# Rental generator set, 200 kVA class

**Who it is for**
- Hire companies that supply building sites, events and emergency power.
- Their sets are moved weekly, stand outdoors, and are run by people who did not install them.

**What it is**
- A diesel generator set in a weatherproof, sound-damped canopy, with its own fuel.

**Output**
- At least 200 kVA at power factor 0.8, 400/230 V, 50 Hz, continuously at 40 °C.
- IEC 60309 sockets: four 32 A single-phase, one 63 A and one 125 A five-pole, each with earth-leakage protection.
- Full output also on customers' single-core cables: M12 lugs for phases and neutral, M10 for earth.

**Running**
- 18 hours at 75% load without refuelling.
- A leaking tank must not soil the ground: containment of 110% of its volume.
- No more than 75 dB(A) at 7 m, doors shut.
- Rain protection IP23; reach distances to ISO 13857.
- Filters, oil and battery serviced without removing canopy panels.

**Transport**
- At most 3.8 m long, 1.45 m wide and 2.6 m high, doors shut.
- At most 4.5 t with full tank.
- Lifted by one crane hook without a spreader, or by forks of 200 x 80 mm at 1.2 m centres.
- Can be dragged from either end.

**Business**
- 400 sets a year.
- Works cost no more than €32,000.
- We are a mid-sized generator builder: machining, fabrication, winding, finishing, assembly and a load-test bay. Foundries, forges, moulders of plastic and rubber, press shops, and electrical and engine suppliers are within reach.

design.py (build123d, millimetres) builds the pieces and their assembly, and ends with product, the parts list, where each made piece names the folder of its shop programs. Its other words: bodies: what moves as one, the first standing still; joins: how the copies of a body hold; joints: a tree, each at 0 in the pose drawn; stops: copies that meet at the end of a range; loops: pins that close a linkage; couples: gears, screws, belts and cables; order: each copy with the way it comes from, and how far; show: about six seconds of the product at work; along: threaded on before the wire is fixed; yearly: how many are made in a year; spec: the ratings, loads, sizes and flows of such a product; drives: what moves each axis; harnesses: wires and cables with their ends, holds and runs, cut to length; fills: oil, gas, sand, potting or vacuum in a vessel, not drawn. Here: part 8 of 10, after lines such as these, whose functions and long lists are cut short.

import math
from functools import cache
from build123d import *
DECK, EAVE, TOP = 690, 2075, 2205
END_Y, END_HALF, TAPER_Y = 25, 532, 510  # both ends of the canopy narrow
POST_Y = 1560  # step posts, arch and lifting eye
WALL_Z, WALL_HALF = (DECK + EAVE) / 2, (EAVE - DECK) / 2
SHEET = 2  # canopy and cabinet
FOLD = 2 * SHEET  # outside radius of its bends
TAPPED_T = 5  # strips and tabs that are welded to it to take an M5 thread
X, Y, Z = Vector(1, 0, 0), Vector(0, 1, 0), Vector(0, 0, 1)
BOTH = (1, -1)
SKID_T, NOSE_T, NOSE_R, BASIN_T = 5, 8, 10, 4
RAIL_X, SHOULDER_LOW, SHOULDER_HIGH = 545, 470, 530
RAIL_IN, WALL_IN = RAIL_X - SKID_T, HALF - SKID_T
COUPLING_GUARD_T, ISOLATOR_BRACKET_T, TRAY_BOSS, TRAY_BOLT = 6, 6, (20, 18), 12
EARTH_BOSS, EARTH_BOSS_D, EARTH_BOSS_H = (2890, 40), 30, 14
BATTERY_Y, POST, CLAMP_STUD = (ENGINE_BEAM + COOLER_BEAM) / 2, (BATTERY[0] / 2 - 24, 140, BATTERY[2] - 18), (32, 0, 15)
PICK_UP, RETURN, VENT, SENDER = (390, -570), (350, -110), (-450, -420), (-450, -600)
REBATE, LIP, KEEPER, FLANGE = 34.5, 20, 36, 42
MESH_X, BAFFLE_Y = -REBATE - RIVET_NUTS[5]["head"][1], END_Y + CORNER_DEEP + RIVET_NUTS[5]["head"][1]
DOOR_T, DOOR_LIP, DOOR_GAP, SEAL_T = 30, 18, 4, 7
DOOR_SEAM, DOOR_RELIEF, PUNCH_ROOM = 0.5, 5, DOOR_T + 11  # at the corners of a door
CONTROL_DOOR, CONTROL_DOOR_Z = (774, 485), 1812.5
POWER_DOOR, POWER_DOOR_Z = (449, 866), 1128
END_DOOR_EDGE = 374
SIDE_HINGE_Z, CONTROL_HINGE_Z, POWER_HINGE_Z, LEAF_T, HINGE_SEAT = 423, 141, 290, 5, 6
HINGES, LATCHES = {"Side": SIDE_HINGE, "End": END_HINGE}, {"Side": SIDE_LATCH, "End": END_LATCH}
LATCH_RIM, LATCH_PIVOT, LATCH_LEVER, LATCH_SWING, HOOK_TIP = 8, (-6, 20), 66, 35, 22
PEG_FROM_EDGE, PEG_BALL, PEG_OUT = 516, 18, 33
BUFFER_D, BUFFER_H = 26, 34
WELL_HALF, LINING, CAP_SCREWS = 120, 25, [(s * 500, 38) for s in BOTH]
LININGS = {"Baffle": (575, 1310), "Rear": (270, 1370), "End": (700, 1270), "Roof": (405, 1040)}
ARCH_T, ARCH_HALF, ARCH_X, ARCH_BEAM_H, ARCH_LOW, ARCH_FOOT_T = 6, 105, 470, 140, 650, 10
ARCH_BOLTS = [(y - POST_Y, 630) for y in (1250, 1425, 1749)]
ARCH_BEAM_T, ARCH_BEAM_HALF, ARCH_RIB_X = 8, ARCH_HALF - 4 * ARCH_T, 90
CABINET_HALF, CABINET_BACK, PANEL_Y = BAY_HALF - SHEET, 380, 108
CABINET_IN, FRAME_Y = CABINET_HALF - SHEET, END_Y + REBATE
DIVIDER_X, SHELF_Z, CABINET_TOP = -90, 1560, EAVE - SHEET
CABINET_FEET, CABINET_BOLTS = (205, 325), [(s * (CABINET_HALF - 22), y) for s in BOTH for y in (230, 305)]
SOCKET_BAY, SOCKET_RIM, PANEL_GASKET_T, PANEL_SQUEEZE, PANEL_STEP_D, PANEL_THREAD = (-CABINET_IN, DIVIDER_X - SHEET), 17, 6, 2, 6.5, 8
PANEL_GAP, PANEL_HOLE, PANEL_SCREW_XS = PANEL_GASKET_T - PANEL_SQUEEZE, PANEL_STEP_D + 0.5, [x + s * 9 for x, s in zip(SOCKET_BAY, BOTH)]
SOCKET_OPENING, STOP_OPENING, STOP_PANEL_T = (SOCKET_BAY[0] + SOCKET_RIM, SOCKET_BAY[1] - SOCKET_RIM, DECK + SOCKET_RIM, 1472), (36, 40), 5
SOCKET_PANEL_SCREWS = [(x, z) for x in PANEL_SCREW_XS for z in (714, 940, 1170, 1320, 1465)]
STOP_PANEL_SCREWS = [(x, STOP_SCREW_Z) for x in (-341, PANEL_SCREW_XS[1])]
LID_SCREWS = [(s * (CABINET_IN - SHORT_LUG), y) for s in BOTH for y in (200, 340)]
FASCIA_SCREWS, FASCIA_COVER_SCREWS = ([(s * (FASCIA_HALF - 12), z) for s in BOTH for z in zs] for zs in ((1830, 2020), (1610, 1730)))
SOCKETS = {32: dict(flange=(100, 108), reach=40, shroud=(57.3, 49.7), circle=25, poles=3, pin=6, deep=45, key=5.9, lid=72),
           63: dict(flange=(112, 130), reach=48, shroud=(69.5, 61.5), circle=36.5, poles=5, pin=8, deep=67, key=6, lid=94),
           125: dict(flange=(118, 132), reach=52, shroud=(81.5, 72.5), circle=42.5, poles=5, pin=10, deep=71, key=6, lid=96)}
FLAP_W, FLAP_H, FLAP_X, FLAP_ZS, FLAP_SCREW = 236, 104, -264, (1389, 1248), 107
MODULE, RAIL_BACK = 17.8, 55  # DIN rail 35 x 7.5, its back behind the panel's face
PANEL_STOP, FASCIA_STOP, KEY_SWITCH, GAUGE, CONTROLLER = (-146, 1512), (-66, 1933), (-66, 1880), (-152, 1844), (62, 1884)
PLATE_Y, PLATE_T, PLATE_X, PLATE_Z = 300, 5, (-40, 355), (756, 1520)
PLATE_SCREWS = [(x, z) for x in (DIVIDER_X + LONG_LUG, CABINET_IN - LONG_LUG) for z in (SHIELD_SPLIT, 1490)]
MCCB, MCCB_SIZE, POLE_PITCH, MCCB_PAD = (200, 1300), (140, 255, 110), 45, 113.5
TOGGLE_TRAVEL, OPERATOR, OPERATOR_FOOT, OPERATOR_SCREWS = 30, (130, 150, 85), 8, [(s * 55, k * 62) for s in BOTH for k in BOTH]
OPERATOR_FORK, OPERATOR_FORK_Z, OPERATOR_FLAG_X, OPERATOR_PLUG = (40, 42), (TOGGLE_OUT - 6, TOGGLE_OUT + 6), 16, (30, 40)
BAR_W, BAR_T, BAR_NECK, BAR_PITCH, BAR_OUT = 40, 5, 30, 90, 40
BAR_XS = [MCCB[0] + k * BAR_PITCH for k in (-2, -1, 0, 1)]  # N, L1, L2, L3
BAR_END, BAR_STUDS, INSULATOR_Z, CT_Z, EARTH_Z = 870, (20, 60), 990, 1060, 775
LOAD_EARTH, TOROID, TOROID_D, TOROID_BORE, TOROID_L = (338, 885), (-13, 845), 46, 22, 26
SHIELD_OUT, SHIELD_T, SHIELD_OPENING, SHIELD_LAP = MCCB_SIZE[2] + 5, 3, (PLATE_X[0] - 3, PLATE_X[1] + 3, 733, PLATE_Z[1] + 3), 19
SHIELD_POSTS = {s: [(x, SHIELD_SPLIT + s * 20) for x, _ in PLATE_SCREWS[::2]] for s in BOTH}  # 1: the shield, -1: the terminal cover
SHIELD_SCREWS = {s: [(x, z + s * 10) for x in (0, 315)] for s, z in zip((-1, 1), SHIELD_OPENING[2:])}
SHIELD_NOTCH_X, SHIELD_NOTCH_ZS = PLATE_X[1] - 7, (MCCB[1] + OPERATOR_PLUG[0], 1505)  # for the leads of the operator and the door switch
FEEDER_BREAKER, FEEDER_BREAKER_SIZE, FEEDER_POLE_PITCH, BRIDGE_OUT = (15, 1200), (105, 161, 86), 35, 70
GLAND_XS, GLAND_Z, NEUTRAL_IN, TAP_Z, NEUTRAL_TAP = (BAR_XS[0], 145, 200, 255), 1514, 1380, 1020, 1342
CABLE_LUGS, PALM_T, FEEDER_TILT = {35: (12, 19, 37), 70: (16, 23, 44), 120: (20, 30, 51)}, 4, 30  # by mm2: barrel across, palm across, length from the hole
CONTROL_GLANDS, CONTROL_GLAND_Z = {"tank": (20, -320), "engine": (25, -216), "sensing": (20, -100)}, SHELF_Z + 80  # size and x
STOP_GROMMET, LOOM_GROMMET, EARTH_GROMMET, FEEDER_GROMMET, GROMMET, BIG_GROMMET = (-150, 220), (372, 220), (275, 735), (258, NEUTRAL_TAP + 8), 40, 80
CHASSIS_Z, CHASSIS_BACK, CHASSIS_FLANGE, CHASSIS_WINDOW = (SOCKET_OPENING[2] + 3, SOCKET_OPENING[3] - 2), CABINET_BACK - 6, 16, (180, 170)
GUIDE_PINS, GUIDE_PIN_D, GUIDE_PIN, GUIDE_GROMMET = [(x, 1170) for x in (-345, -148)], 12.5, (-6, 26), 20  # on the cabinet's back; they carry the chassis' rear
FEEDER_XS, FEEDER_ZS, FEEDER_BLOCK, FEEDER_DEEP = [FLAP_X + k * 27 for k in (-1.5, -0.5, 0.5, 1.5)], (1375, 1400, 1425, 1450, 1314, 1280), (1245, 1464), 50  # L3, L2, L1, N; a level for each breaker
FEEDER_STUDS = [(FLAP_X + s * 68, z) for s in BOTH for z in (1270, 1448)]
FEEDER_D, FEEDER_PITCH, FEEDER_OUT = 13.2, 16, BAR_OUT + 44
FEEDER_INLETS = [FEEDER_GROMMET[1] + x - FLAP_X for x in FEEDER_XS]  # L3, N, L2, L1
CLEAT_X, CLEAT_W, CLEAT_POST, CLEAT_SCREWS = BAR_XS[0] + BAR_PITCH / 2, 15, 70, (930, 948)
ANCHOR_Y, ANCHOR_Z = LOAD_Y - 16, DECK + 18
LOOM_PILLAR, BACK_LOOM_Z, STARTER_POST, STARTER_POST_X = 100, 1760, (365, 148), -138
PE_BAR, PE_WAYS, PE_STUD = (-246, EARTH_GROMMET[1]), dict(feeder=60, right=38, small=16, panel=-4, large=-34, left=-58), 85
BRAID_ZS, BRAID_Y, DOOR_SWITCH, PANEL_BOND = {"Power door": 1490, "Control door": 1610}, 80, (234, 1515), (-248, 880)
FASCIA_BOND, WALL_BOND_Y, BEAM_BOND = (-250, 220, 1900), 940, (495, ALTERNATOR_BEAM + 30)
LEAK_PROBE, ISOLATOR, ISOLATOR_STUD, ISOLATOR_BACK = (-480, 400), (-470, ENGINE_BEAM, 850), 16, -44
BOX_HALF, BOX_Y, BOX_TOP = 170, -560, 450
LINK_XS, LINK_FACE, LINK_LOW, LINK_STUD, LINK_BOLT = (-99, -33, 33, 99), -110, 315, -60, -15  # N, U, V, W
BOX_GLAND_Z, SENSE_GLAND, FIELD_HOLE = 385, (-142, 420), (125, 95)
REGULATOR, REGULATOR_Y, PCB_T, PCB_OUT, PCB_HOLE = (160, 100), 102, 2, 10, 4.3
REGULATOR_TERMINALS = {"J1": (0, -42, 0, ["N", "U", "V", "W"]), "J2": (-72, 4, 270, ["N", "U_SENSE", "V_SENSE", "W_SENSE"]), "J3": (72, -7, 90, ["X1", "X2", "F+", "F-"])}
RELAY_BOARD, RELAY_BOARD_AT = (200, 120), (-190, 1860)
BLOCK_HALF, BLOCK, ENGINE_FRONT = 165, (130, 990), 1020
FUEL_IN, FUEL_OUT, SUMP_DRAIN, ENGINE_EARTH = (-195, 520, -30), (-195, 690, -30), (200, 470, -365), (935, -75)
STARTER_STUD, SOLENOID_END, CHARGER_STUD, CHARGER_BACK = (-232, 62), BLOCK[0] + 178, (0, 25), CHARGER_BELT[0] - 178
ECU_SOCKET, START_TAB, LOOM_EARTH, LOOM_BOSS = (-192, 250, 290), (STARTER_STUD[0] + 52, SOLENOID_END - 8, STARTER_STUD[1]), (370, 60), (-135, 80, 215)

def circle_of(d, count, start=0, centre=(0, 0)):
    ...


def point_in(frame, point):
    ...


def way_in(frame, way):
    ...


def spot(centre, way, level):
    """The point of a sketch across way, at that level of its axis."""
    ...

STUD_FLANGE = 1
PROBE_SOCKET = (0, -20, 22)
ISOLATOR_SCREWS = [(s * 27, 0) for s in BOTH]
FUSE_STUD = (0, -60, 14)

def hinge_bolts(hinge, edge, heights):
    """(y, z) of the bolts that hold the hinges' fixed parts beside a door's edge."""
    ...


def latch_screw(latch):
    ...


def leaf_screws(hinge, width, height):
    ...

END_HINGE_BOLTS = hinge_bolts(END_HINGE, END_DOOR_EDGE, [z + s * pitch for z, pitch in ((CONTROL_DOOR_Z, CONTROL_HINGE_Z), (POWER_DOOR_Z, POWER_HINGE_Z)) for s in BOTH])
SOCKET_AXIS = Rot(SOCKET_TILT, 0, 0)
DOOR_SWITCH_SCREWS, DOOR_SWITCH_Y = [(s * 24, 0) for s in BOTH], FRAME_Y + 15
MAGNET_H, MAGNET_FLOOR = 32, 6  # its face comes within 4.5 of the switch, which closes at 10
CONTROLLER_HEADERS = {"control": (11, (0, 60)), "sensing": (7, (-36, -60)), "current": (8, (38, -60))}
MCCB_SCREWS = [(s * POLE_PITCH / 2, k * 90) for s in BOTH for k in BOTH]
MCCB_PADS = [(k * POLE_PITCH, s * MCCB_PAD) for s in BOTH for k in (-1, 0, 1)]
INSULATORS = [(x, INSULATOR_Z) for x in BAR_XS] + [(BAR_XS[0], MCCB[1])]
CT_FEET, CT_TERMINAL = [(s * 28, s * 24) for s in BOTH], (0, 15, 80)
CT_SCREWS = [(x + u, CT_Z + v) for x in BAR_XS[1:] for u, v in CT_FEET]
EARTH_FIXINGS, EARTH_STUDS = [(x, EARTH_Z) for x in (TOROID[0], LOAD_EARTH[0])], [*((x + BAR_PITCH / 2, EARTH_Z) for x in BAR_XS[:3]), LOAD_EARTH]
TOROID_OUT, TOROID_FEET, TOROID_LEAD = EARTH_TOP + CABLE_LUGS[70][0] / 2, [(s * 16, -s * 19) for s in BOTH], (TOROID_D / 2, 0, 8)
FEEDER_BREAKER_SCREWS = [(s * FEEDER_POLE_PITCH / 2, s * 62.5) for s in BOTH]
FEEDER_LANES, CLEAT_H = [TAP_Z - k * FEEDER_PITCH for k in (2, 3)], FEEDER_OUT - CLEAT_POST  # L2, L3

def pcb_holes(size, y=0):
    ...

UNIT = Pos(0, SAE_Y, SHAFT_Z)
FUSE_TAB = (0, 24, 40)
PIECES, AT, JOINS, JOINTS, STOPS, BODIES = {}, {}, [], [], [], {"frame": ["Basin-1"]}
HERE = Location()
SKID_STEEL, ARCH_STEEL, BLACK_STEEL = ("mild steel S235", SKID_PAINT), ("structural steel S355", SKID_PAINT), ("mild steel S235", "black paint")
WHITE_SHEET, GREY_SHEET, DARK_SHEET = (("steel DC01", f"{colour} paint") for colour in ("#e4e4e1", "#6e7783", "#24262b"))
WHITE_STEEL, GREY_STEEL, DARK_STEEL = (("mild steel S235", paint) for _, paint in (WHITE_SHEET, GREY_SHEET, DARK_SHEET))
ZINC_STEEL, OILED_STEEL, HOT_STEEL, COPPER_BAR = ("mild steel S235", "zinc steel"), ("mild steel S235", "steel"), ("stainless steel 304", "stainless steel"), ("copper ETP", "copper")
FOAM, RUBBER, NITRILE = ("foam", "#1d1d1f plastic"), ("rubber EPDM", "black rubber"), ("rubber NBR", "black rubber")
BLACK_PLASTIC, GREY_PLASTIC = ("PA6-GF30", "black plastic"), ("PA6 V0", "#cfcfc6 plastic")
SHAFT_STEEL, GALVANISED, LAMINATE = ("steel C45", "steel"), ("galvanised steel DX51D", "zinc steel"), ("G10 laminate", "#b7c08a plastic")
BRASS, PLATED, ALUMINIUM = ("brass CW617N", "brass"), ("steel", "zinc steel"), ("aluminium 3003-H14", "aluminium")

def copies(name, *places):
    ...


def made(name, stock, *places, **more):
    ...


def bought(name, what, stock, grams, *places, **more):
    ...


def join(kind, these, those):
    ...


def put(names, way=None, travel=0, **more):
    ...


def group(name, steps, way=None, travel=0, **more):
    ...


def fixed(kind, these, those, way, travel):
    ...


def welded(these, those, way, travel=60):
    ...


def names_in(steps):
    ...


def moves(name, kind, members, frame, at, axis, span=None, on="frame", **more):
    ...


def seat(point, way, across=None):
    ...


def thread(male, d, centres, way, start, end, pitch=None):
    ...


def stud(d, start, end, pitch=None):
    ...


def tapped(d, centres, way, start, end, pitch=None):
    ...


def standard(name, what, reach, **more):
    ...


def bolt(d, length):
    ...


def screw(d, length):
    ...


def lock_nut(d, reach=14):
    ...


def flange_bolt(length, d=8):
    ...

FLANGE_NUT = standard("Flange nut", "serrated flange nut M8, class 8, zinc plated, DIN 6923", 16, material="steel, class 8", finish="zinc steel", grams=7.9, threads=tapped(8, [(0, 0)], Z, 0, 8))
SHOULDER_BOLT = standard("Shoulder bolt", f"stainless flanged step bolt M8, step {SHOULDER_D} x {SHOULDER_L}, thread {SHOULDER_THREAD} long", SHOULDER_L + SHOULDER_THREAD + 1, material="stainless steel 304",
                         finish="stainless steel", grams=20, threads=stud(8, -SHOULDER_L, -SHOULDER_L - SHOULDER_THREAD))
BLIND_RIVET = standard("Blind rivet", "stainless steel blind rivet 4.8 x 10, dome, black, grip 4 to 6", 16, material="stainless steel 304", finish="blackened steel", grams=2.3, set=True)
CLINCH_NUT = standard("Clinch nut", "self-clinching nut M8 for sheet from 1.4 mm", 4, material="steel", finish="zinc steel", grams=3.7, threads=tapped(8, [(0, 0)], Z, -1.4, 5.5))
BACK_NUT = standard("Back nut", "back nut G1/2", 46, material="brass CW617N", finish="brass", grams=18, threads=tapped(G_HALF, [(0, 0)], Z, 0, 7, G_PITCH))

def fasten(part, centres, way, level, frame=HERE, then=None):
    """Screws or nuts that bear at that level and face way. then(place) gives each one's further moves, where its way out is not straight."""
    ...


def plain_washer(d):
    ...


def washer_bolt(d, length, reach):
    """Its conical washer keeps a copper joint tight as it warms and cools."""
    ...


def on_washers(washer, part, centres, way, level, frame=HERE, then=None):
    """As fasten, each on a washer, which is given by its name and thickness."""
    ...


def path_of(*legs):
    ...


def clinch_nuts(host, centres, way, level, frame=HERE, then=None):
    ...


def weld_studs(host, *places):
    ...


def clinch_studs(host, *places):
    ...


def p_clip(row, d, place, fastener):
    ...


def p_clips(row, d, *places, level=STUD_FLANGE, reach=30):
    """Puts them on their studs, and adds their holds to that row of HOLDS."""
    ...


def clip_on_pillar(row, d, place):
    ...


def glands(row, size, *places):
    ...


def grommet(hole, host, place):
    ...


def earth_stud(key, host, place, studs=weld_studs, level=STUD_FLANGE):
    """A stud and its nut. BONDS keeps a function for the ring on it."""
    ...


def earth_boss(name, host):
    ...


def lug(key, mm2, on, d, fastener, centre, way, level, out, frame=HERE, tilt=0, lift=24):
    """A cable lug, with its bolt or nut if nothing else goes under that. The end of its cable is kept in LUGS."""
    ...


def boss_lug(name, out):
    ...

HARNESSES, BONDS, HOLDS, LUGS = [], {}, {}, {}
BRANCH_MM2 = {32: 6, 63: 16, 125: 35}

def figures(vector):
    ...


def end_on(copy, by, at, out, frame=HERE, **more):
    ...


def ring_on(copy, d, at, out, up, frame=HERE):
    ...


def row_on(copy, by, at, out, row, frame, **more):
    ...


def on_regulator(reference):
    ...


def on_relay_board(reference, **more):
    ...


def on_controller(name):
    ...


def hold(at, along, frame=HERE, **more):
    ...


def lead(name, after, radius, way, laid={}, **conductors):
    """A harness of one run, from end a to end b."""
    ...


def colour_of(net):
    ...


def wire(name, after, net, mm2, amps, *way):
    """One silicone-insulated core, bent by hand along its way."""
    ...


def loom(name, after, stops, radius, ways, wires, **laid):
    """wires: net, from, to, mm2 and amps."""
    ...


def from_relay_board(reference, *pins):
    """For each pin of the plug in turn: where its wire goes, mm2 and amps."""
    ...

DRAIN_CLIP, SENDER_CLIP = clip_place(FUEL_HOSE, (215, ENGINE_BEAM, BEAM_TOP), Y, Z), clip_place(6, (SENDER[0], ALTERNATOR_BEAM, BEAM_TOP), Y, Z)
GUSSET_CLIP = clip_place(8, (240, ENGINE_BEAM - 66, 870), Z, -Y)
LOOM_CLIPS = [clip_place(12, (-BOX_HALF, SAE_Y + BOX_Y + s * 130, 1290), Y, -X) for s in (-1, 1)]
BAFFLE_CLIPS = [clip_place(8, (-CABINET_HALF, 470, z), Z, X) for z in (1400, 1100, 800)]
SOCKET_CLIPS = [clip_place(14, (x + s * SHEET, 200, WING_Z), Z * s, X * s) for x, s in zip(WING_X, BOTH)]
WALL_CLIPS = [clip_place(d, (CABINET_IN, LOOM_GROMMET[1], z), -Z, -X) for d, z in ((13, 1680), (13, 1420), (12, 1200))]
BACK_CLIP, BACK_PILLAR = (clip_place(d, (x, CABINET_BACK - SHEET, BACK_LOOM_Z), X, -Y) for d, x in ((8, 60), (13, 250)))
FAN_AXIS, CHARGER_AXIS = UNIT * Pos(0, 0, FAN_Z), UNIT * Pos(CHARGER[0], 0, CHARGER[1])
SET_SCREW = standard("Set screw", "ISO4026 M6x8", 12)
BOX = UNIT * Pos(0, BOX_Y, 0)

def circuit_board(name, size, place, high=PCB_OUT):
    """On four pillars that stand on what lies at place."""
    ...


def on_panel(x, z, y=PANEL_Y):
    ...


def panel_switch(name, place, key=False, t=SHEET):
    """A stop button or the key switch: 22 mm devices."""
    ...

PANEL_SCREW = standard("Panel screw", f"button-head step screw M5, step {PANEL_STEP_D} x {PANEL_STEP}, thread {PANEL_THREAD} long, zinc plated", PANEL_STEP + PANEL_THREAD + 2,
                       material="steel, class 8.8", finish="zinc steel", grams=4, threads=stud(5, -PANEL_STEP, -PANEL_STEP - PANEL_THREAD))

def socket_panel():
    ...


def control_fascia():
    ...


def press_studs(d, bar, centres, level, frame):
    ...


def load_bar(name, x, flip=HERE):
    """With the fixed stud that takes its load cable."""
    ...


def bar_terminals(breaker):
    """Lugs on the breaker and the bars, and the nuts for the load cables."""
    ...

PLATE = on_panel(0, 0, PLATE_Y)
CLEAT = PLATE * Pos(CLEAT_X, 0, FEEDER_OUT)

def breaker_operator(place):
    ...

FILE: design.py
def power_section():
    place, what, top = PLATE * Pos(*MCCB), "moulded-case breaker 3-pole 400 A 36 kA with 12 V shunt trip", BAR_OUT + BAR_T
    case = bought("Main breaker", what, ("BMC", "dark grey plastic"), 5600, place, threads=tapped(5, OPERATOR_SCREWS, Z, MCCB_SIZE[2], MCCB_SIZE[2] - 10))
    toggle = bought("Breaker toggle", what, BLACK_PLASTIC, 30, place)
    pads = bought("Breaker pad", what, ("copper", "silver"), 27, *(place * Pos(*p) for p in MCCB_PADS), threads=tapped(10, [(0, 0)], Z, BAR_OUT, BAR_OUT - 4))
    moves("main breaker", "slide", toggle, place, (0, 0, MCCB_SIZE[2]), Y, (0, TOGGLE_TRAVEL), holds_by=case + toggle)
    plate, bridge = made("Mounting plate", ZINC_STEEL, PLATE), PLATE * Pos(*FEEDER_BREAKER)
    steps = put(plate) + welded(made("Breaker bridge", ZINC_STEEL, bridge) + made("Bar boss", ZINC_STEEL, *(PLATE * Pos(*p) for p in EARTH_FIXINGS)), plate, -Y)
    steps += put(case + toggle + pads, -Y, 20) + fasten((screw(5, 20)[0], 120), MCCB_SCREWS, Z, 12, place)
    steps += put(bought("Insulator", "busbar insulator 40 high M8", ("BMC", "red plastic"), 79, *(PLATE * Pos(*p) for p in INSULATORS), threads=tapped(8, [(0, 0)], Z, 0, 14) + tapped(8, [(0, 0)], Z, BAR_OUT, BAR_OUT - 14)), -Y, 140)
    steps += fasten(flange_bolt(16), INSULATORS, -Z, -PLATE_T, PLATE)
    earth = made("Earth bar", COPPER_BAR, PLATE * Pos(0, 0, EARTH_BOSS_H))
    steps += group("neutral", load_bar("Neutral bar", BAR_XS[0]), path=path_of(Y * -3, Z * -290, Y * -120)) + group("earth", put(earth) + press_studs(10, earth, EARTH_STUDS, EARTH_BOSS_H, PLATE), -Y, 120)
    for k, (x, name, flip) in enumerate(zip(BAR_XS[1:], ("Outer bar", "Middle bar", "Outer bar"), (HERE, HERE, Pos(0, 0, BAR_T) * Rot(0, 180, 0)))):
        transformer = bought("Current transformer", "current transformer 400/5, window 40.5 x 10.5", ("PC V0", "black plastic"), 350, PLATE * Pos(x, CT_Z))
        bar = load_bar(name, x, flip)
        steps += group(f"phase {k + 1}", bar[:1] + put(transformer, -Z, 200) + bar[1:], -Y, 140)
    steps += fasten(flange_bolt(16), INSULATORS, Z, top, PLATE) + fasten(screw(5, 10), CT_SCREWS, Z, 4, PLATE)
    steps += fasten(washer_bolt(10, 20, 90), MCCB_PADS[3:], Z, top, place) + bar_terminals(place)
    steps += put(bought("Cleat post", f"hexagon standoff M5 x {CLEAT_POST}, stud 8 long", PLATED, 29, *(PLATE * Pos(CLEAT_X, z) for z in CLEAT_SCREWS),
                        threads=stud(5, 0, -8) + tapped(5, [(0, 0)], Z, CLEAT_POST, CLEAT_POST - 12.5)), -Y, 140) + put(made("Cleat jaw", LAMINATE, CLEAT), -Y, 60)
    steps += put(copies("Cleat jaw", CLEAT * Rot(0, 180, 0)), -Y, 60) + fasten(screw(5, 35), [(0, z) for z in CLEAT_SCREWS], Z, CLEAT_H, CLEAT)
    toroid, feeder = PLATE * Pos(*TOROID), bridge * Pos(0, 0, BRIDGE_OUT)
    steps += put(bought("Leakage toroid", f"earth-leakage current transformer 600/1, window {TOROID_BORE}, with lead", ("PC V0", "black plastic"), 110, toroid), -Y, 120) + fasten(screw(5, 10), TOROID_FEET, Z, 4, toroid)
    steps += put(bought("Feeder breaker", "moulded-case breaker 3-pole 200 A 400 V 25 kA, generator release set to 500 A", ("BMC", "dark grey plastic"), 2000, feeder), -Y, 60)
    steps += fasten((screw(5, 20)[0], 100), FEEDER_BREAKER_SCREWS, Z, 14, feeder)
    steps += put(bought("Shield standoff", f"hexagon standoff M5 x {SHIELD_OUT}, stud 8 long", PLATED, 48, *(PLATE * Pos(*p) for s in BOTH for p in SHIELD_POSTS[s]),
                        threads=stud(5, 0, -8) + tapped(5, [(0, 0)], Z, SHIELD_OUT, SHIELD_OUT - 12.5)), -Y, 140)
    plate_wiring(steps)
    return steps + breaker_operator(place * Pos(0, 0, MCCB_SIZE[2]))


def shields():
    steps = []
    for s, name, path in ((1, "Terminal shield", (Y * -88, Z * -50, Y * -80)), (-1, "Terminal cover", (Y * -170,))):
        steps += put(made(name, ("PC V0", "clear"), PLATE * Pos(0, 0, SHIELD_OUT)), path=path_of(*path)) + fasten(screw(5, 12), SHIELD_POSTS[s] + SHIELD_SCREWS[s], Z, SHIELD_OUT + SHIELD_T, PLATE)
    return steps


def swing_to(pivot, axis, point, on, normal, gap):
    """The angle by which point turns about the pivot until it comes within gap of a plane."""
    arm = point - pivot
    a, b = arm.dot(normal), axis.cross(arm).dot(normal)
    return round(math.degrees(math.atan2(b, a) + math.acos((gap + (on - pivot).dot(normal)) / math.hypot(a, b))) % 360, 2)


def door(name, piece, frame, kind, size, hinge_z, meets, landing):
    """A door with its hinges, latch and seal. Wide open, its peg or buffer meets a copy on the plane of landing."""
    hinge, latch, (w, h), out, side = HINGES[kind], LATCHES[kind], size, way_in(frame, X), kind == "Side"
    pan = made(piece, WHITE_SHEET if side else GREY_SHEET, frame)
    corners = [frame * Pos(DOOR_RELIEF / 2 - DOOR_T, w / 2, 0) * Rot(0, over, about) * Pos(0, -w / 2, -h / 2) for over in (0, 180) for about in (0, 180)]
    steps, still = put(pan) + welded(made(f"{kind} door corner", WHITE_STEEL if side else GREY_STEEL, *corners, folder="door_corner"), pan, -out, 30), []
    if not side:
        steps += earth_stud(piece, pan, seat((END_DOOR_EDGE - 60, END_Y + SHEET, BRAID_ZS[piece]), Y))
    if size == POWER_DOOR:
        place = seat(spot(DOOR_SWITCH, Y, END_Y + SHEET), Y)
        steps += weld_studs(pan, place) + put(bought("Door magnet", "coded magnet for a door switch", BLACK_PLASTIC, 40, place * Pos(0, 0, STUD_FLANGE)), Y, 40)
        steps += fasten(lock_nut(6, 40), [(0, 0)], Z, STUD_FLANGE + MAGNET_FLOOR, place)
    for s in BOTH:
        place, what, stock = frame * Pos(0, w, s * hinge_z), f"canopy hinge {hinge['high']}, anodised aluminium", ("aluminium 6063-T6", "#1e1f22 paint")
        still += bought(f"{kind} hinge fixed", what, stock, 110, place, **({} if side else {"threads": tapped(8, hinge_bolts(hinge, 0, [0]), X, -REBATE, 16 - REBATE)}))
        steps += put(still[-1:] + bought(f"{kind} hinge leaf", what, stock, 100, place), out, 50)
    steps += put(made(f"{kind} hinge plate", ZINC_STEEL, *(frame * Pos(0, w, s * hinge_z) for s in BOTH)), path=path_of(way_in(frame, Y * -6), out * -40))
    centres = leaf_screws(hinge, w, hinge_z)
    if side:
        centres.append((w - PEG_FROM_EDGE, 0))
        own = centres[-1]
        stop = bought("Door peg", "door holder peg M6", BLACK_PLASTIC, 20, frame * seat(spot(own, X, 0), X), threads=stud(6, 0, -12))
        tip, gap = (PEG_OUT, *own), PEG_BALL / 2
    else:
        own = centres[2]
        stop = bought("Door buffer", "rubber door buffer 26 x 34 with stud M6", ("steel and rubber", "black rubber"), 30, frame * seat(spot(own, X, LEAF_T), X), threads=stud(6, 0, -16))
        tip, gap = (LEAF_T + BUFFER_H - 6, own[0] + BUFFER_D / 2 - 6, own[1]), 6
    steps += put(stop, out, 20) + fasten(screw(6, 16), [c for c in centres if c != own], X, LEAF_T, frame) + (fasten(lock_nut(6), [own], -X, -SHEET, frame) if side else [])
    what = f"flush lever latch {latch['size'][0]} x {latch['size'][1]} with trigger and lock"
    body = bought(f"{kind} latch body", what, BLACK_PLASTIC, 150, frame, threads=tapped(5, [latch_screw(latch)], X, -22, -16))
    paddle = bought(f"{kind} latch paddle", what, ("zinc", "#2b2c30 paint"), 140, frame)
    steps += put(body + paddle, path=[list(way_in(frame, move)) for move in ((24, 0, 0), (0, latch["start"] - 10, 0), (70, 0, 0))])
    steps += put(bought(f"{kind} latch stirrup", what, PLATED, 40, frame), -out, 40) + fasten(screw(5, 8), [latch_screw(latch)], -X, -25, frame)
    if side:
        steps += fixed("glue", made("Door lining", FOAM, frame), pan, -out, 50)
    if size == CONTROL_DOOR:
        gasket = bought("Window gasket", "window rubber, H section, for 2 mm sheet and 4 mm glass", RUBBER, 330, frame)
        pane = bought("Window pane", "toughened glass 403 x 180 x 4", ("glass", "clear"), 690, frame)
        join("glue", gasket, pan + pane)  # glazing sealant
        steps += put(gasket, out, 50) + put(pane, out, 50)
    steps += fixed("glue", bought(f"{piece} seal", f"soft sponge rubber door seal 10 x {SEAL_T}, frame {w - 10} x {h - 10}", ("foam rubber EPDM", "black rubber"), (w + h) // 25, frame), pan, -out, 30)
    pivot = (hinge["axis"][0], w + hinge["axis"][1], 0)
    angle = swing_to(point_in(frame, pivot), way_in(frame, Z), point_in(frame, tip), landing.position, way_in(landing, Z), gap)
    moves(name, "hinge", [n for n in names_in(steps) if n not in still + paddle], frame, pivot, Z, (0, angle), after={f"{name} latch": LATCH_SWING}, holds_by="hand")
    moves(f"{name} latch", "hinge", paddle, frame, (LATCH_PIVOT[0], latch["start"] + LATCH_PIVOT[1], 0), -Z, (0, LATCH_SWING), on=name, holds_by=body + paddle)
    STOPS.append({"joint": name, "at": angle, "between": [stop[0], meets]})
    hooked_in = {"turn": {"at": list(point_in(frame, (-REBATE - SHEET, KEEPER - DOOR_GAP, 0))), "axis": path_of(way_in(frame, -Z))[0], "angle": 3.5}} if side else {}
    return group(name, steps, path=path_of(way_in(frame, Y * 14), out * 80), **hooked_in)


def roof_cleat(host, end):
    place = end * Pos(0, END_Y, EAVE)
    cleat = made("Roof cleat", GREY_SHEET, place)
    return welded(cleat, host, Z) + clinch_nuts(cleat, CAP_SCREWS, Y, FOLD, place)


BACK, CHASSIS = on_panel(0, 0, CABINET_BACK - SHEET), on_panel(0, 0, CHASSIS_BACK - SHEET)
BLOCK_STUDS = FEEDER_STUDS + [(PE_BAR[0] + s * PE_STUD, PE_BAR[1]) for s in BOTH]
SHELL_STUDS, CHASSIS_STUDS = [*WALL_CLIPS, BACK_CLIP], [*(CHASSIS * Pos(*p) for p in BLOCK_STUDS), *SOCKET_CLIPS]
FASCIA_STUD, FASCIA_WALL_STUD = seat((FASCIA_BOND[0], PANEL_Y + SHEET, FASCIA_BOND[2]), Y), seat((-CABINET_IN, *FASCIA_BOND[1:]), X)
INLET_BAFFLES = [Pos(0, BAFFLE_Y, WALL_Z) * Rot(0, turn, 0) * Pos(CABINET_HALF, 0, 0) for turn in (0, 180)]
DOOR_SWITCH_AT = Pos(DOOR_SWITCH[0], DOOR_SWITCH_Y, SHELF_Z)


def cabinet_fittings(divider, shelf):
    """What is fixed to the bare cabinet."""
    steps = p_clips("cabinet", 13, *WALL_CLIPS[:2], level=0, reach=80) + p_clips("cabinet", 12, WALL_CLIPS[2], level=0, reach=80)
    steps += p_clips("cabinet", 8, BACK_CLIP, level=0) + boss_lug("cabinet", X)
    steps += clip_on_pillar("cabinet", 13, BACK_PILLAR) + fasten(lock_nut(6), [(0, 0)], -Z, -SHEET, BACK_PILLAR)
    on_back = lambda x, z: seat((x, CABINET_BACK, z), Y)
    steps += glands("back", 32, *(on_back(x, GLAND_Z) for x in GLAND_XS))
    for row, (size, x) in CONTROL_GLANDS.items():
        steps += glands(row, size, on_back(x, CONTROL_GLAND_Z))
    steps += p_clips("tank", 8, *BAFFLE_CLIPS, level=0)
    for hole, centre in ((BIG_GROMMET, FEEDER_GROMMET), (GROMMET, EARTH_GROMMET)):
        steps += grommet(hole, divider, seat((DIVIDER_X, *centre), X))
    for centre in (STOP_GROMMET, LOOM_GROMMET):
        steps += grommet(GROMMET, shelf, Pos(*centre, SHELF_Z + SHEET))
    steps += put(bought("Door switch", "magnetic door interlock switch 12 V 0.5 A, with lead", BLACK_PLASTIC, 60, DOOR_SWITCH_AT), path=[[0, 0, -40], [0, -60, 0]])
    steps += fasten(screw(4, 12), DOOR_SWITCH_SCREWS, Z, SHEET, DOOR_SWITCH_AT) + fasten(lock_nut(4, 60), DOOR_SWITCH_SCREWS, -Z, -4, DOOR_SWITCH_AT)
    return steps + circuit_board("Relay board", RELAY_BOARD, BACK * Pos(*RELAY_BOARD_AT))


def on_earth_terminal(way):
    return row_on("Earth terminal-1", "ferrule", (PE_WAYS[way], 0, 16), Z, X, AT["Earth terminal"][0], pitch=10)


def socket_wiring(after):
    """From the feeder block to each breaker, and from there to its socket."""
    poles, outlets = ["L3", "L2", "L1", "N"], []
    for (amps, n, nets), level in zip([*((32, k, [phase, "N"]) for k, phase in enumerate(("L3", "L2", "L1", "L2"))), (125, 0, poles), (63, 0, poles)], FEEDER_ZS):
        breaker, place, mm2, pitch = f"Branch breaker {amps} A-{n + 1}", AT[f"Branch breaker {amps} A"][n], BRANCH_MM2[amps], MODULE * (1.5 if amps == 125 else 1)
        for k, net in enumerate(nets):
            end = end_on(breaker, "ferrule", ((k - (len(nets) - 1) / 2) * pitch, 34.5, 29.5), Y, place)
            (x, y, z), rise = end["at"], 38 if amps == 125 else 31
            wire(f"Feed {amps} A {n + 1} {net}", after, net, mm2, amps, end_on("Feeder block-1", "ferrule", (FEEDER_XS[poles.index(net)], level, FEEDER_DEEP - 8), Z, BACK),
                 28, (x, 235, level), (x, 185, z + rise), (x, y, z + rise), end)
        outlets.append((nets, row_on(breaker, "ferrule", (0, -34.5, 29.5), -Y, X, place, pitch=pitch)))
    back = lambda amps, n, centre: point_in(AT[f"Socket {amps} A"][n] * SOCKET_AXIS, (*centre, SOCKETS[amps]["reach"] - SOCKETS[amps]["deep"] - 17))
    pins = lambda amps, n: dict(zip(["PE", "N", "L"] if amps == 32 else ["PE", "N", "L3", "L2", "L1"], (figures(back(amps, n, p)) for p in circle_of(SOCKETS[amps]["circle"], SOCKETS[amps]["poles"], -90))))
    socket = lambda amps, n, at, **more: end_on(f"Socket {amps} A-{n + 1}", "ferrule", at, way_in(on_panel(0, 0) * SOCKET_AXIS, -Z), **more)
    for amps, (nets, breaker), way in zip((125, 63), outlets[4:], ("large", "small")):
        live = pins(amps, 0)
        wire(f"Socket earth {amps} A", after, "PE", 16, 0, socket(amps, 0, live.pop("PE")), 25, 40, on_earth_terminal(way))
        stops = {"breaker": breaker, "socket": socket(amps, 0, back(amps, 0, (0, 5)), pins=live)}
        loom(f"Socket wires {amps} A", after, stops, 70, [("breaker", 34, (stops["socket"]["at"][0], 250, 1080), 112, "socket")],
             [(net, f"breaker.{k + 1}", f"socket.{net}", BRANCH_MM2[amps], amps) for k, net in enumerate(nets)], dressed=True)
    for side, (way, clip) in enumerate(zip(("left", "right"), HOLDS["sockets"])):
        x, y, _ = clip["at"]
        stops, ways, wires = {"top": hold((x + (24, -36)[side], y, 1330), X), "clip": clip, "earth": on_earth_terminal(way)}, [("top", (x, y, 1330), "clip", "fork 1", "fork 2", 90, 50, "earth")], []
        for k in (1, 2):
            n, (nets, stops[f"breaker {k}"]) = side + 2 * k - 2, outlets[2 * side + k - 1]
            stops[f"socket {k}"] = socket(32, n, back(32, n, (0, 0)), pins=pins(32, n))
            z = stops[f"socket {k}"]["at"][2] + 15
            stops[f"fork {k}"] = hold((x, y, z + 36), Z)
            ways += [(f"breaker {k}", 19.5, (stops[f"breaker {k}"]["at"][0], y - 14, 1330), 14, "top"), (f"fork {k}", (x, y, z), 40, f"socket {k}")]
            wires += [(nets[0], f"breaker {k}.1", f"socket {k}.L", 6, 32), ("N", f"breaker {k}.2", f"socket {k}.N", 6, 32), ("PE", f"earth.{k}", f"socket {k}.PE", 6, 0)]
        loom(f"Socket wires 32 A {way}", after, stops, 34, ways, wires, dressed=True)
    wire("Socket panel bond", after, "PE", 16, 0, BONDS["Socket panel"](-Z), (PANEL_BOND[0], PANEL_Y + TAPPED_T + 8, PE_BAR[1]), on_earth_terminal("panel"))


def on_feeder_breaker(pole, s):
    """L1 is pole 0; s is -1 for the line side, below, and 1 for the load side."""
    return end_on("Feeder breaker-1", "ferrule", ((1 - pole) * FEEDER_POLE_PITCH, s * (FEEDER_BREAKER_SIZE[1] / 2 - 8), FEEDER_OUT - BRIDGE_OUT), Y * s, AT["Feeder breaker"][0])


def plate_wiring(after):
    """From the bars to the feeder breaker; and the star point's one link to earth, which is taken off where the site earths it."""
    lane = PLATE_Y - FEEDER_OUT
    for pole, (net, x, z) in enumerate(zip(("L1", "L2", "L3"), BAR_XS[1:], [None, *FEEDER_LANES])):
        end = on_feeder_breaker(pole, -1)
        way = [(x - 64, lane, z), hold((CLEAT_X, lane, z), X, by="Cleat jaw-1"), (end["at"][0], lane, z)] if z else [32, 30]
        wire(f"Socket tap {net}", after, net, 70, 220, LUGS[f"feeder {net}"], *way, end)
    wire("Earth link", after, "N>PE", 70, 0, LUGS["star"], 16, (TOROID[0], PLATE_Y - TOROID_OUT, TOROID[1] + 45), {**LUGS["star earth"], "fitted_in_place": True})


def socket_feeders(after, fitted):
    """Five tails, made off on the bench. They pass the divider as the socket module slides in, and are connected in the power compartment."""
    later, (y, middle) = {"after": fitted[-1]["put"][-1]}, FEEDER_GROMMET
    starts = {"L3": on_feeder_breaker(2, 1), "N": LUGS["feeder N"], "L2": on_feeder_breaker(1, 1), "L1": on_feeder_breaker(0, 1)}
    for k, ((net, start), inlet) in enumerate(zip(starts.items(), FEEDER_INLETS)):
        z, (x, lane, _) = middle + (k - 1.5) * FEEDER_PITCH, start["at"]
        way = {"L3": [(x, lane, z)], "N": [(DIVIDER_X + 14, lane, z)]}.get(net, [(x, lane, z), (DIVIDER_X + 50, lane, z)])
        wire(f"Socket feeder {net}", after, net, 70, 220, {**start, **later}, *way, (DIVIDER_X - 20, y + 13, z), 30,
             end_on("Feeder block-1", "ferrule", (FLAP_X + 49, inlet, FEEDER_DEEP / 2), X, CHASSIS))
    y, z = EARTH_GROMMET
    wire("Socket earth feeder", after, "PE", 35, 0, {**LUGS["feeder PE"], **later}, 52, (PE_BAR[0] + PE_WAYS["feeder"], y, z), on_earth_terminal("feeder"))

def control_wiring(after):
    contacts = lambda kind, n: row_on(f"{kind} contacts-{n + 1}", "ferrule", (-5, 0, -47), -Z, Y, AT[f"{kind} contacts"][n], pitch=20)
    stops = {"J3": on_relay_board("J3"), "stop": contacts("Stop button", 0)}
    loom("Panel stop loom", after, stops, 30, [("J3", 50, (*STOP_GROMMET, 1680), 60, "stop")], from_relay_board("J3", ("stop.1", 1, 0.2), ("stop.2", 1, 0.2)), cover="sleeve")
    stops = {"J5": on_relay_board("J5"), "fork": hold((-150, 250, 1900), Y), "gauge": row_on("Fuel gauge-1", "pluggable 5.08 3", (0, 0, -45), -Z, X, AT["Fuel gauge"][0]),
             "key": contacts("Key switch", 0), "stop": contacts("Stop button", 1)}
    loom("Fascia loom", after, stops, 30, [("J5", 25, 25, "fork"), *(("fork", 22, 22, end) for end in ("gauge", "key", "stop"))],
         from_relay_board("J5", *((f"gauge.{k}", 1, 0.1) for k in (1, 2, 3)), ("key.1", 1, 3), ("key.2", 1, 3), ("stop.1", 1, 0.2), ("stop.2", 1, 0.2)), cover="ties")
    stops = {"J6": on_relay_board("J6"), "controller": on_controller("control")}
    loom("Controller loom", after, stops, 50, [("J6", 55, 55, "controller")], from_relay_board("J6", *((f"controller.{k + 1}", 1, 0.7 if k < 2 else 0.1) for k in range(CONTROLLER_HEADERS["control"][0]))), cover="ties")
    upper, middle, lower, back, fork = HOLDS["cabinet"]
    (x, y, _), z = lower["at"], CT_Z + 65
    stops = {"J4": on_relay_board("J4", keyed="coding pins"), "controller": on_controller("current"), "back": back, "fork": fork, "upper": upper, "middle": middle, "lower": lower,
             "under": hold((x - 10, y, 1480), Z), "door": row_on("Door switch-1", "lead", (0, 10, -45), Y, X, DOOR_SWITCH_AT, pitch=3),
             "trip": row_on("Main breaker-1", "lead", (MCCB_SIZE[0] / 2, 50, PLATE_Y - y), X, Y, AT["Main breaker"][0], pitch=3),
             "operator": row_on("Operator case-1", "pluggable 5.08 3", spot(OPERATOR_PLUG, X, OPERATOR[0] / 2), X, Y, AT["Operator case"][0], after="Terminal shield-1"),
             "toroid": row_on("Leakage toroid-1", "lead", TOROID_LEAD, X, Y, AT["Leakage toroid"][0], pitch=3),
             **{key: hold((CLEAT_X - 11, high, 3.2), Y, PLATE, by="tape", on="Mounting plate-1") for key, high in (("plate 1", CT_Z - 10), ("plate 2", TOROID[1] + 55))}}
    notch = lambda k, front: [(SHIELD_NOTCH_X, deep, SHIELD_NOTCH_ZS[k]) for deep in (y, front)]
    ways = [("J4", 45, 60, "back", 50, 50, "fork"), ("controller", 55, 70, "fork"), ("fork", 30, (x, y, BACK_LOOM_Z), "upper", 30, (x - 14, y, 1600), 40, "under", "middle", "lower", (x, y, z), "L3", "L2", "L1"),
            ("L1", (CLEAT_X + 24, y, z), 50, "plate 1", "plate 2", 55, 20, "toroid"), ("middle", 70, "trip"),
            ("under", (x - 10, y, SHIELD_NOTCH_ZS[1]), *notch(1, 140), 30, "door"), ("middle", 90, *notch(0, stops["operator"]["at"][1]), "operator")]
    for k, place in enumerate(AT["Current transformer"]):
        stops[f"CT{k + 1}"] = row_on(f"Current transformer-{k + 1}", "ferrule", CT_TERMINAL, Y, X, place, pitch=12)
        stops[f"L{k + 1}"] = hold((BAR_XS[k + 1] + 40, y, z), X)
        ways.append((f"L{k + 1}", (BAR_XS[k + 1], y, z), f"CT{k + 1}"))
    wires = from_relay_board("J4", ("door.1", 1, 0.1), ("door.2", 1, 0.1), ("trip.1", 1, 2), ("trip.2", 1, 2), ("operator.1", 1, 2), ("operator.2", 1, 2), ("operator.3", 1, 0.1))
    wires += [(f"CT{k // 2 + 1}_S{k % 2 + 1}", f"controller.{k + 1}", f"CT{k // 2 + 1}.{k % 2 + 1}", 2.5, 4) for k in range(6)]
    wires += [(f"LEAKAGE_S{k}", f"controller.{6 + k}", f"toroid.{k}", 0.75, 0.1) for k in (1, 2)]
    loom("Power section loom", after, stops, 40, ways, wires, cover="ties")
    x, y, z = FASCIA_BOND
    wire("Fascia bond", after, "PE", 6, 0, BONDS["fascia"](-X), (x - 55, PANEL_Y + 8, z), (6 - CABINET_IN, y - 55, z), BONDS["fascia wall"](-Y))


def door_braids(after):
    for (piece, z), s in zip(BRAID_ZS.items(), (-1, 1)):
        bight = [(x, y, z + s * rise) for x, y, rise in ((END_DOOR_EDGE - 72, 45, 165), (END_DOOR_EDGE - 44, BRAID_Y + 20, 190), (CABINET_IN - 8, BRAID_Y + 10, 165))]
        lead(f"{piece} braid", after, 50, [BONDS[piece](Z * s), *bight, BONDS[f"{piece} post"](Z * s)], wires=[["PE", "a.1", "b.1", "6 mm2 green-yellow flex"]])


def cabinet():
    shell = made("Cabinet shell", GREY_SHEET, HERE)
    steps = put(shell) + clinch_nuts(shell, CABINET_BOLTS, Z, DECK + SHEET) + clinch_studs(shell, *SHELL_STUDS)
    standoffs = copies(standard("Clinch standoff", f"STANDOFF M4x{SHEET + PCB_OUT}", 0)[0], *(BACK * Pos(*RELAY_BOARD_AT) * Pos(*p, -SHEET) for p in pcb_holes(RELAY_BOARD)))
    steps += fixed("press", standoffs, shell, Y, 20) + earth_boss("cabinet", shell)
    divider = made("Cabinet divider", GREY_SHEET, Pos(DIVIDER_X, 0, 0))
    shelf = made("Cabinet shelf", GREY_SHEET, Pos(0, 0, SHELF_Z))
    steps += welded(shelf, shell, -Y, 330) + welded(divider, shell + shelf, -Y, 330)
    steps += welded(made("Anchor rail", GREY_SHEET, Pos(0, ANCHOR_Y, ANCHOR_Z)), shell + divider, -Y, 200)
    for x, z in PLATE_SCREWS:
        steps += welded(made("Long lug", GREY_STEEL, on_panel(x, z, PLATE_Y + PLATE_T) * Rot(0, 0, 180 * (x > 0))), shell if x > 0 else divider, -Y, 280)
    surround = made("Socket frame", GREY_STEEL, Pos(0, PANEL_Y + SHEET + PANEL_GAP, 0))
    steps += welded(surround, shell + divider + shelf, -Y, 80) + welded(made("Guide pin", GREY_STEEL, *(BACK * Pos(*centre) for centre in GUIDE_PINS)), shell, Y)
    steps += welded(made("Shield frame", GREY_STEEL, PLATE * Pos(0, 0, SHIELD_OUT)), shell + divider + shelf, -Y, 160)
    steps += welded(made("Short lug", GREY_STEEL, *(Pos(x, y, CABINET_TOP) * Rot(0, 0, 180 * (x > 0)) for x, y in LID_SCREWS)), shell, Z)
    steps += welded(made("Fascia post", GREY_STEEL, *(Pos(0, PANEL_Y + SHEET + TAPPED_T / 2, 0) * Rot(0, 0, turn) for turn in (0, 180))), shell + shelf, -Y, 80)
    steps += earth_stud("fascia wall", shell, FASCIA_WALL_STUD, clinch_studs, 0)
    for piece, z in BRAID_ZS.items():
        steps += earth_stud(f"{piece} post", shell, seat((CABINET_IN, BRAID_Y, z), -X), clinch_studs, 0)
    steps += welded(made("Door frame", DARK_SHEET, Pos(0, FRAME_Y, 0)), shell + divider + shelf, -Y)
    baffles = made("Inlet baffle", GREY_SHEET, *INLET_BAFFLES)
    join("weld", baffles, shell)  # spot welds
    steps += put(baffles[:1], X, 60) + group("left baffle", put(baffles[1:]) + clinch_studs(baffles[1:], *BAFFLE_CLIPS), -X, 60)
    for baffle, place in zip(baffles, INLET_BAFFLES):
        steps += fixed("glue", made("Baffle lining", FOAM, place * Pos(SHEET, LININGS["Baffle"][0] / 2 + 8, 0)), [baffle], way_in(place, X), 80)
    steps += cabinet_fittings(divider, shelf) + group("power section", power_section(), -Y, 280) + fasten(screw(5, 12), PLATE_SCREWS, -Y, PLATE_Y)
    steps += fixed("glue", made("Panel gasket", FOAM, Pos(0, PANEL_Y + SHEET - PANEL_SQUEEZE, 0)), surround, -Y, 100)
    module = socket_panel()
    steps += group("socket panel", module, -Y, 340) + fasten(PANEL_SCREW, SOCKET_PANEL_SCREWS, -Y, PANEL_Y)
    socket_feeders(module, steps)
    face = PANEL_Y + SHEET - STOP_PANEL_T
    stop_panel = put(made("Stop panel", GREY_STEEL, Pos(0, face, 0))) + panel_switch("panel stop", on_panel(*PANEL_STOP, face), t=STOP_PANEL_T)
    steps += group("stop panel", stop_panel, -Y, 140) + fasten(screw(5, 16), STOP_PANEL_SCREWS, -Y, face)
    steps += group("control fascia", control_fascia(), path=path_of(Z * -40, Y * -230)) + fasten(screw(5, 10), FASCIA_SCREWS, -Y, PANEL_Y)
    control_wiring(steps)
    wire("Cabinet earth", steps, "PE", 70, 0, LUGS["shell"], 36, 36, LUGS["cabinet"])
    steps += shields() + put(made("Fascia cover", DARK_SHEET, Pos(0, PANEL_Y, 0)), path=path_of(Y * -40, Z * 25, Y * -120)) + fasten(screw(5, 10), FASCIA_COVER_SCREWS, -Y, PANEL_Y)
    for name, size, z, hinge_z in (("Power door", POWER_DOOR, POWER_DOOR_Z, POWER_HINGE_Z), ("Control door", CONTROL_DOOR, CONTROL_DOOR_Z, CONTROL_HINGE_Z)):
        steps += door(name.lower(), name, Pos(END_DOOR_EDGE - size[0], END_Y, z) * Rot(0, 0, -90), "End", size, hinge_z, "Red corner-1", on_panel(0, 0, END_Y))
    steps += fasten((bolt(8, 16)[0], 24), END_HINGE_BOLTS, Y, FRAME_Y + SHEET, then=lambda at: [Z * math.copysign(800, at.Z - SHELF_Z)])
    door_braids(steps)
    return group("cabinet", steps, Z, 1600) + fasten(flange_bolt(16), CABINET_BOLTS, -Z, DECK - SKID_T)


def main_cables():
    """From the alternator's links to the main breaker and the neutral bar, with the fused sensing cable beside them. Each is fine-stranded and lies in an S, which gives more than the mounts let the box move."""
    on_box = lambda x, z: BOX * seat((x, -BOX_HALF, z), -Y)
    steps = glands("box", 32, *(on_box(x, BOX_GLAND_Z) for x in LINK_XS)) + glands("sensing", 20, on_box(*SENSE_GLAND))
    for net, out_of_box, into_cabinet in zip("NUVW", HOLDS["box"], HOLDS["back"]):
        end = {**LUGS[f"main {net}"], "fitted_in_place": True}  # crimped once it is through its glands
        wire(f"Main cable {net}", steps, net, 120, 318, LUGS[f"link {net}"], out_of_box, 66, 66, into_cabinet, (*end["at"][:2], GLAND_Z), end)
    lead("Sensing cable", steps, 50, [on_regulator("J2"), 55, 120, HOLDS["sensing"][1], 62, 62, HOLDS["sensing"][0], 110, 65, on_controller("sensing")],
         cables=[{"kind": "4x1.5 cable", "d": 8, "from": "a", "to": "b", "cores": [[net, str(k + 1), str(2 * k + 1), colour_of(net[0]), 0.1] for k, net in enumerate(REGULATOR_TERMINALS["J2"][3])]}])
    return steps


def battery_wiring():
    """Battery, isolator, starter and charger, and the earth straps."""
    place, what = seat(ISOLATOR, -X), "battery isolator switch 12 V 250 A, two studs M10"
    studs = [(s * ISOLATOR_STUD, 0) for s in BOTH]
    body = bought("Isolator body", what, BLACK_PLASTIC, 330, place, threads=thread(True, 10, studs, Z, ISOLATOR_BACK, ISOLATOR_BACK - 20) + tapped(5, ISOLATOR_SCREWS, Z, -ISOLATOR_BRACKET_T, -ISOLATOR_BRACKET_T - 12))
    handle = bought("Isolator handle", what, ("PA6-GF30", "red plastic"), 25, place)
    moves("battery isolator", "hinge", handle, place, (0, 0, 0), Z, (0, 90), holds_by=body + handle)
    steps = put(body, X, 20) + fasten(screw(5, 16), ISOLATOR_SCREWS, Z, 0, place) + put(handle, -X, 30)
    for key, centre, fastener in zip(("isolator in", "isolator out"), studs, (lock_nut(10, 22), None)):
        steps += lug(key, 70, body[0], 10, fastener, centre, -Z, ISOLATOR_BACK, (centre[0], 0, 0), place)
    fuse = place * seat((*studs[1], ISOLATOR_BACK - PALM_T), -Z)
    steps += put(bought("Charger fuse", "stud-mounted fuse holder with a terminal fuse 100 A 58 V", BLACK_PLASTIC, 70, fuse, threads=thread(True, 8, [FUSE_STUD[:2]], Z, FUSE_STUD[2], FUSE_STUD[2] + 16)),
                 path=path_of(X * 20, Y * -130, X * -260))
    steps += fasten(lock_nut(10, 22), [(0, 0)], Z, 2, fuse) + fasten(lock_nut(8, 18), [FUSE_STUD[:2]], Z, FUSE_STUD[2], fuse)
    for name, s, turn in (("Plus clamp", -1, 90), ("Minus clamp", 1, 0)):
        post = AT["Battery"][0] * Pos(POST[0], s * POST[1], POST[2]) * Rot(0, 0, turn)
        clamp = bought(name, f"battery post clamp, {name.split()[0].lower()}, with stud M8", BRASS, 95, post, threads=thread(True, 8, [CLAMP_STUD[:2]], Z, CLAMP_STUD[2], CLAMP_STUD[2] + 16))
        steps += fixed("clamp", clamp, ["Battery-1"], Z, 20) + lug(name, 70, clamp[0], 8, lock_nut(8, 18), CLAMP_STUD[:2], Z, CLAMP_STUD[2], X, post)
    solenoid, charger = UNIT * Pos(spot(STARTER_STUD, Y, SOLENOID_END)), CHARGER_AXIS * Pos(spot(CHARGER_STUD, Y, CHARGER_BACK - 8))
    steps += put(bought("Control fuse", "stud-mounted fuse holder with a blade fuse 15 A 32 V", BLACK_PLASTIC, 30, solenoid), Y, 24)
    steps += lug("starter", 70, "Starter-1", 10, lock_nut(10, 22), (0, 0), Y, 2, -X, solenoid) + fasten(lock_nut(8, 18), [(0, 0)], -Y, 0, charger)
    for key, s in (("engine minus", -1), ("engine", 1)):
        steps += lug(key, 70, "Engine block-1", 10, bolt(10, 20), ENGINE_EARTH, X * s, s * BLOCK_HALF, -Z, UNIT)
    steps += p_clips("gusset", 8, GUSSET_CLIP)
    gusset = HOLDS["gusset"][0]
    x, y, _ = gusset["at"]
    wire("Battery plus", steps, "B+", 70, 75, LUGS["Plus clamp"], 50, 203, LUGS["isolator in"])
    wire("Starter cable", steps, "BATTERY+", 70, 15, LUGS["isolator out"], 60, 75, LUGS["starter"])
    wire("Battery minus", steps, "GND", 70, 75, LUGS["Minus clamp"], 70, 115, LUGS["engine minus"])
    wire("Charger cable", steps, "BATTERY+", 16, 75, ring_on("Charger-1", 8, (0, 0, 0), -Z, -Y, charger), 50, (x, y, 1040), gusset, 50, (x, 2050, 750), (x, 2050, 585), 30, *HOLDS["charger"],
         (-409, 2066, 585), (-409, 2066, 670), 45, ring_on("Charger fuse-1", 8, FUSE_STUD, -Y, Z, fuse))
    wire("Engine earth", steps, "PE", 70, 0, LUGS["engine"], 219, LUGS["engine beam"])
    wire("Alternator earth", steps, "PE", 70, 0, LUGS["alternator"], 136, LUGS["alternator beam"])
    wire("Frame earth", steps, "PE", 70, 0, LUGS["frame"], 32, 32, LUGS["deck"])
    return steps


def engine_and_tank_looms():
    steps = p_clips("engine", 12, *LOOM_CLIPS) + p_clip("engine", 12, UNIT * Pos(LOOM_BOSS), (screw(6, 16)[0], 36)) + p_clips("tank", 6, SENDER_CLIP)
    steps += fasten(flange_bolt(16), [LOOM_EARTH], -X, -BLOCK_HALF, UNIT) + clip_on_pillar("engine", 8, UNIT * seat((STARTER_POST_X, *STARTER_POST), -X, -Y))
    stops = {"J1": on_relay_board("J1", fitted_in_place=True), **dict(zip(("gland", "box 1", "box 2", "housing", "starter"), HOLDS["engine"])), "fork": hold((-255, 200, 224), Y, UNIT),
             "ECU": row_on("Engine ECU-1", "Deutsch 12", ECU_SOCKET, -X, Y, UNIT), "fuse": end_on("Control fuse-1", "spade 6.3", FUSE_TAB, Y, AT["Control fuse"][0]),
             "relay": end_on("Starter relay-1", "spade 6.3", START_TAB, Y, UNIT), "earth": ring_on("Engine block-1", 8, (-BLOCK_HALF, *LOOM_EARTH), Z, -X, UNIT)}
    ways = [("J1", 65, 125, "gland", 70, 100, "box 1", "box 2", 90, 90, "housing", 35, 35, "fork", 178, "starter"), ("fork", 50, 37, "ECU"),
            ("starter", 46, "fuse"), ("starter", 30, 25, "relay"), ("starter", 25, 25, "earth")]
    loom("Engine loom", steps, stops, 55, ways, from_relay_board("J1", ("earth.1", 2.5, 8), ("fuse.1", 2.5, 10), ("ECU.1", 1.5, 4), ("ECU.2", 1.5, 4), ("ECU.3", 1, 0.1), ("relay.1", 2.5, 2),
                                                                 ("ECU.4", 0.75, 0.1), ("ECU.5", 0.75, 0.1)), cover="braid")
    stops = {"J2": on_relay_board("J2", fitted_in_place=True), **dict(zip(("gland", "top", "middle", "low", "beam"), HOLDS["tank"])), "fork": hold((SENDER[0], 560, 660), Y),
             **{key: row_on(f"{name}-1", "Deutsch 2", PROBE_SOCKET, -Y, X, AT[name][0], keyed="its lead reaches no other") for key, name in (("level", "Level sender"), ("leak", "Leak switch"))}}
    ways = [("J2", 55, 115, "gland", 63, 150, "top", "middle", "low", 130, 45, "fork", "beam", 110, 60, "level"), ("fork", 40, 35, "leak")]
    loom("Tank loom", steps, stops, 45, ways, from_relay_board("J2", *((f"{key}.{k}", 1, 0.1) for key in ("level", "leak") for k in (1, 2))), cover="braid")
    return steps


def cabinet_lid():
    lid = made("Cabinet lid", GREY_SHEET, Pos(0, 0, CABINET_TOP))
    return group("cabinet lid", put(lid) + roof_cleat(lid, HERE), Z, 200) + fasten(screw(5, 12), LID_SCREWS, Z, CABINET_TOP + SHEET)


def arch():
    beam = made("Arch beam", ARCH_STEEL, Pos(0, POST_Y, EAVE))
    steps, bolts = put(beam) + welded(made("Lifting eye", ARCH_STEEL, Pos(0, POST_Y, EAVE)), beam, Z), []
    steps += welded(made("Arch rib", ARCH_STEEL, *(Pos(s * ARCH_RIB_X, POST_Y, EAVE) for s in BOTH)), beam, -Z, 160)
    for s in BOTH:
        leg = made("Arch leg", ARCH_STEEL, Pos(s * ARCH_X, POST_Y, ARCH_LOW) * Rot(0, 0, 90 - 90 * s))
        steps += welded(leg, beam, X * s) + welded(made("Arch foot", ARCH_STEEL, Pos(s * (RAIL_IN - ARCH_FOOT_T / 2), POST_Y, ARCH_LOW)), leg, X * s)
        bolts += fasten(bolt(16, 40), ARCH_BOLTS, X * s, s * RAIL_X, Pos(0, POST_Y, 0))
        bolts += on_washers(plain_washer(16), lock_nut(16, 26), ARCH_BOLTS, X * -s, s * (RAIL_IN - ARCH_FOOT_T), Pos(0, POST_Y, 0))
    PIECES["Bolt M16x40"]["finish"] = "blackened steel"
    return group("arch", steps, Z, 1700) + bolts


def hot_lining(where, place):
    """Beside the silencer, where foam would not last."""
    w, h = LININGS[where]
    return bought(f"{where} lining", f"mineral wool slab faced with glass cloth, {w} x {h} x {LINING}, for 650 C", ("mineral wool", FOAM[1]), round(1e-4 * w * h * LINING), place)
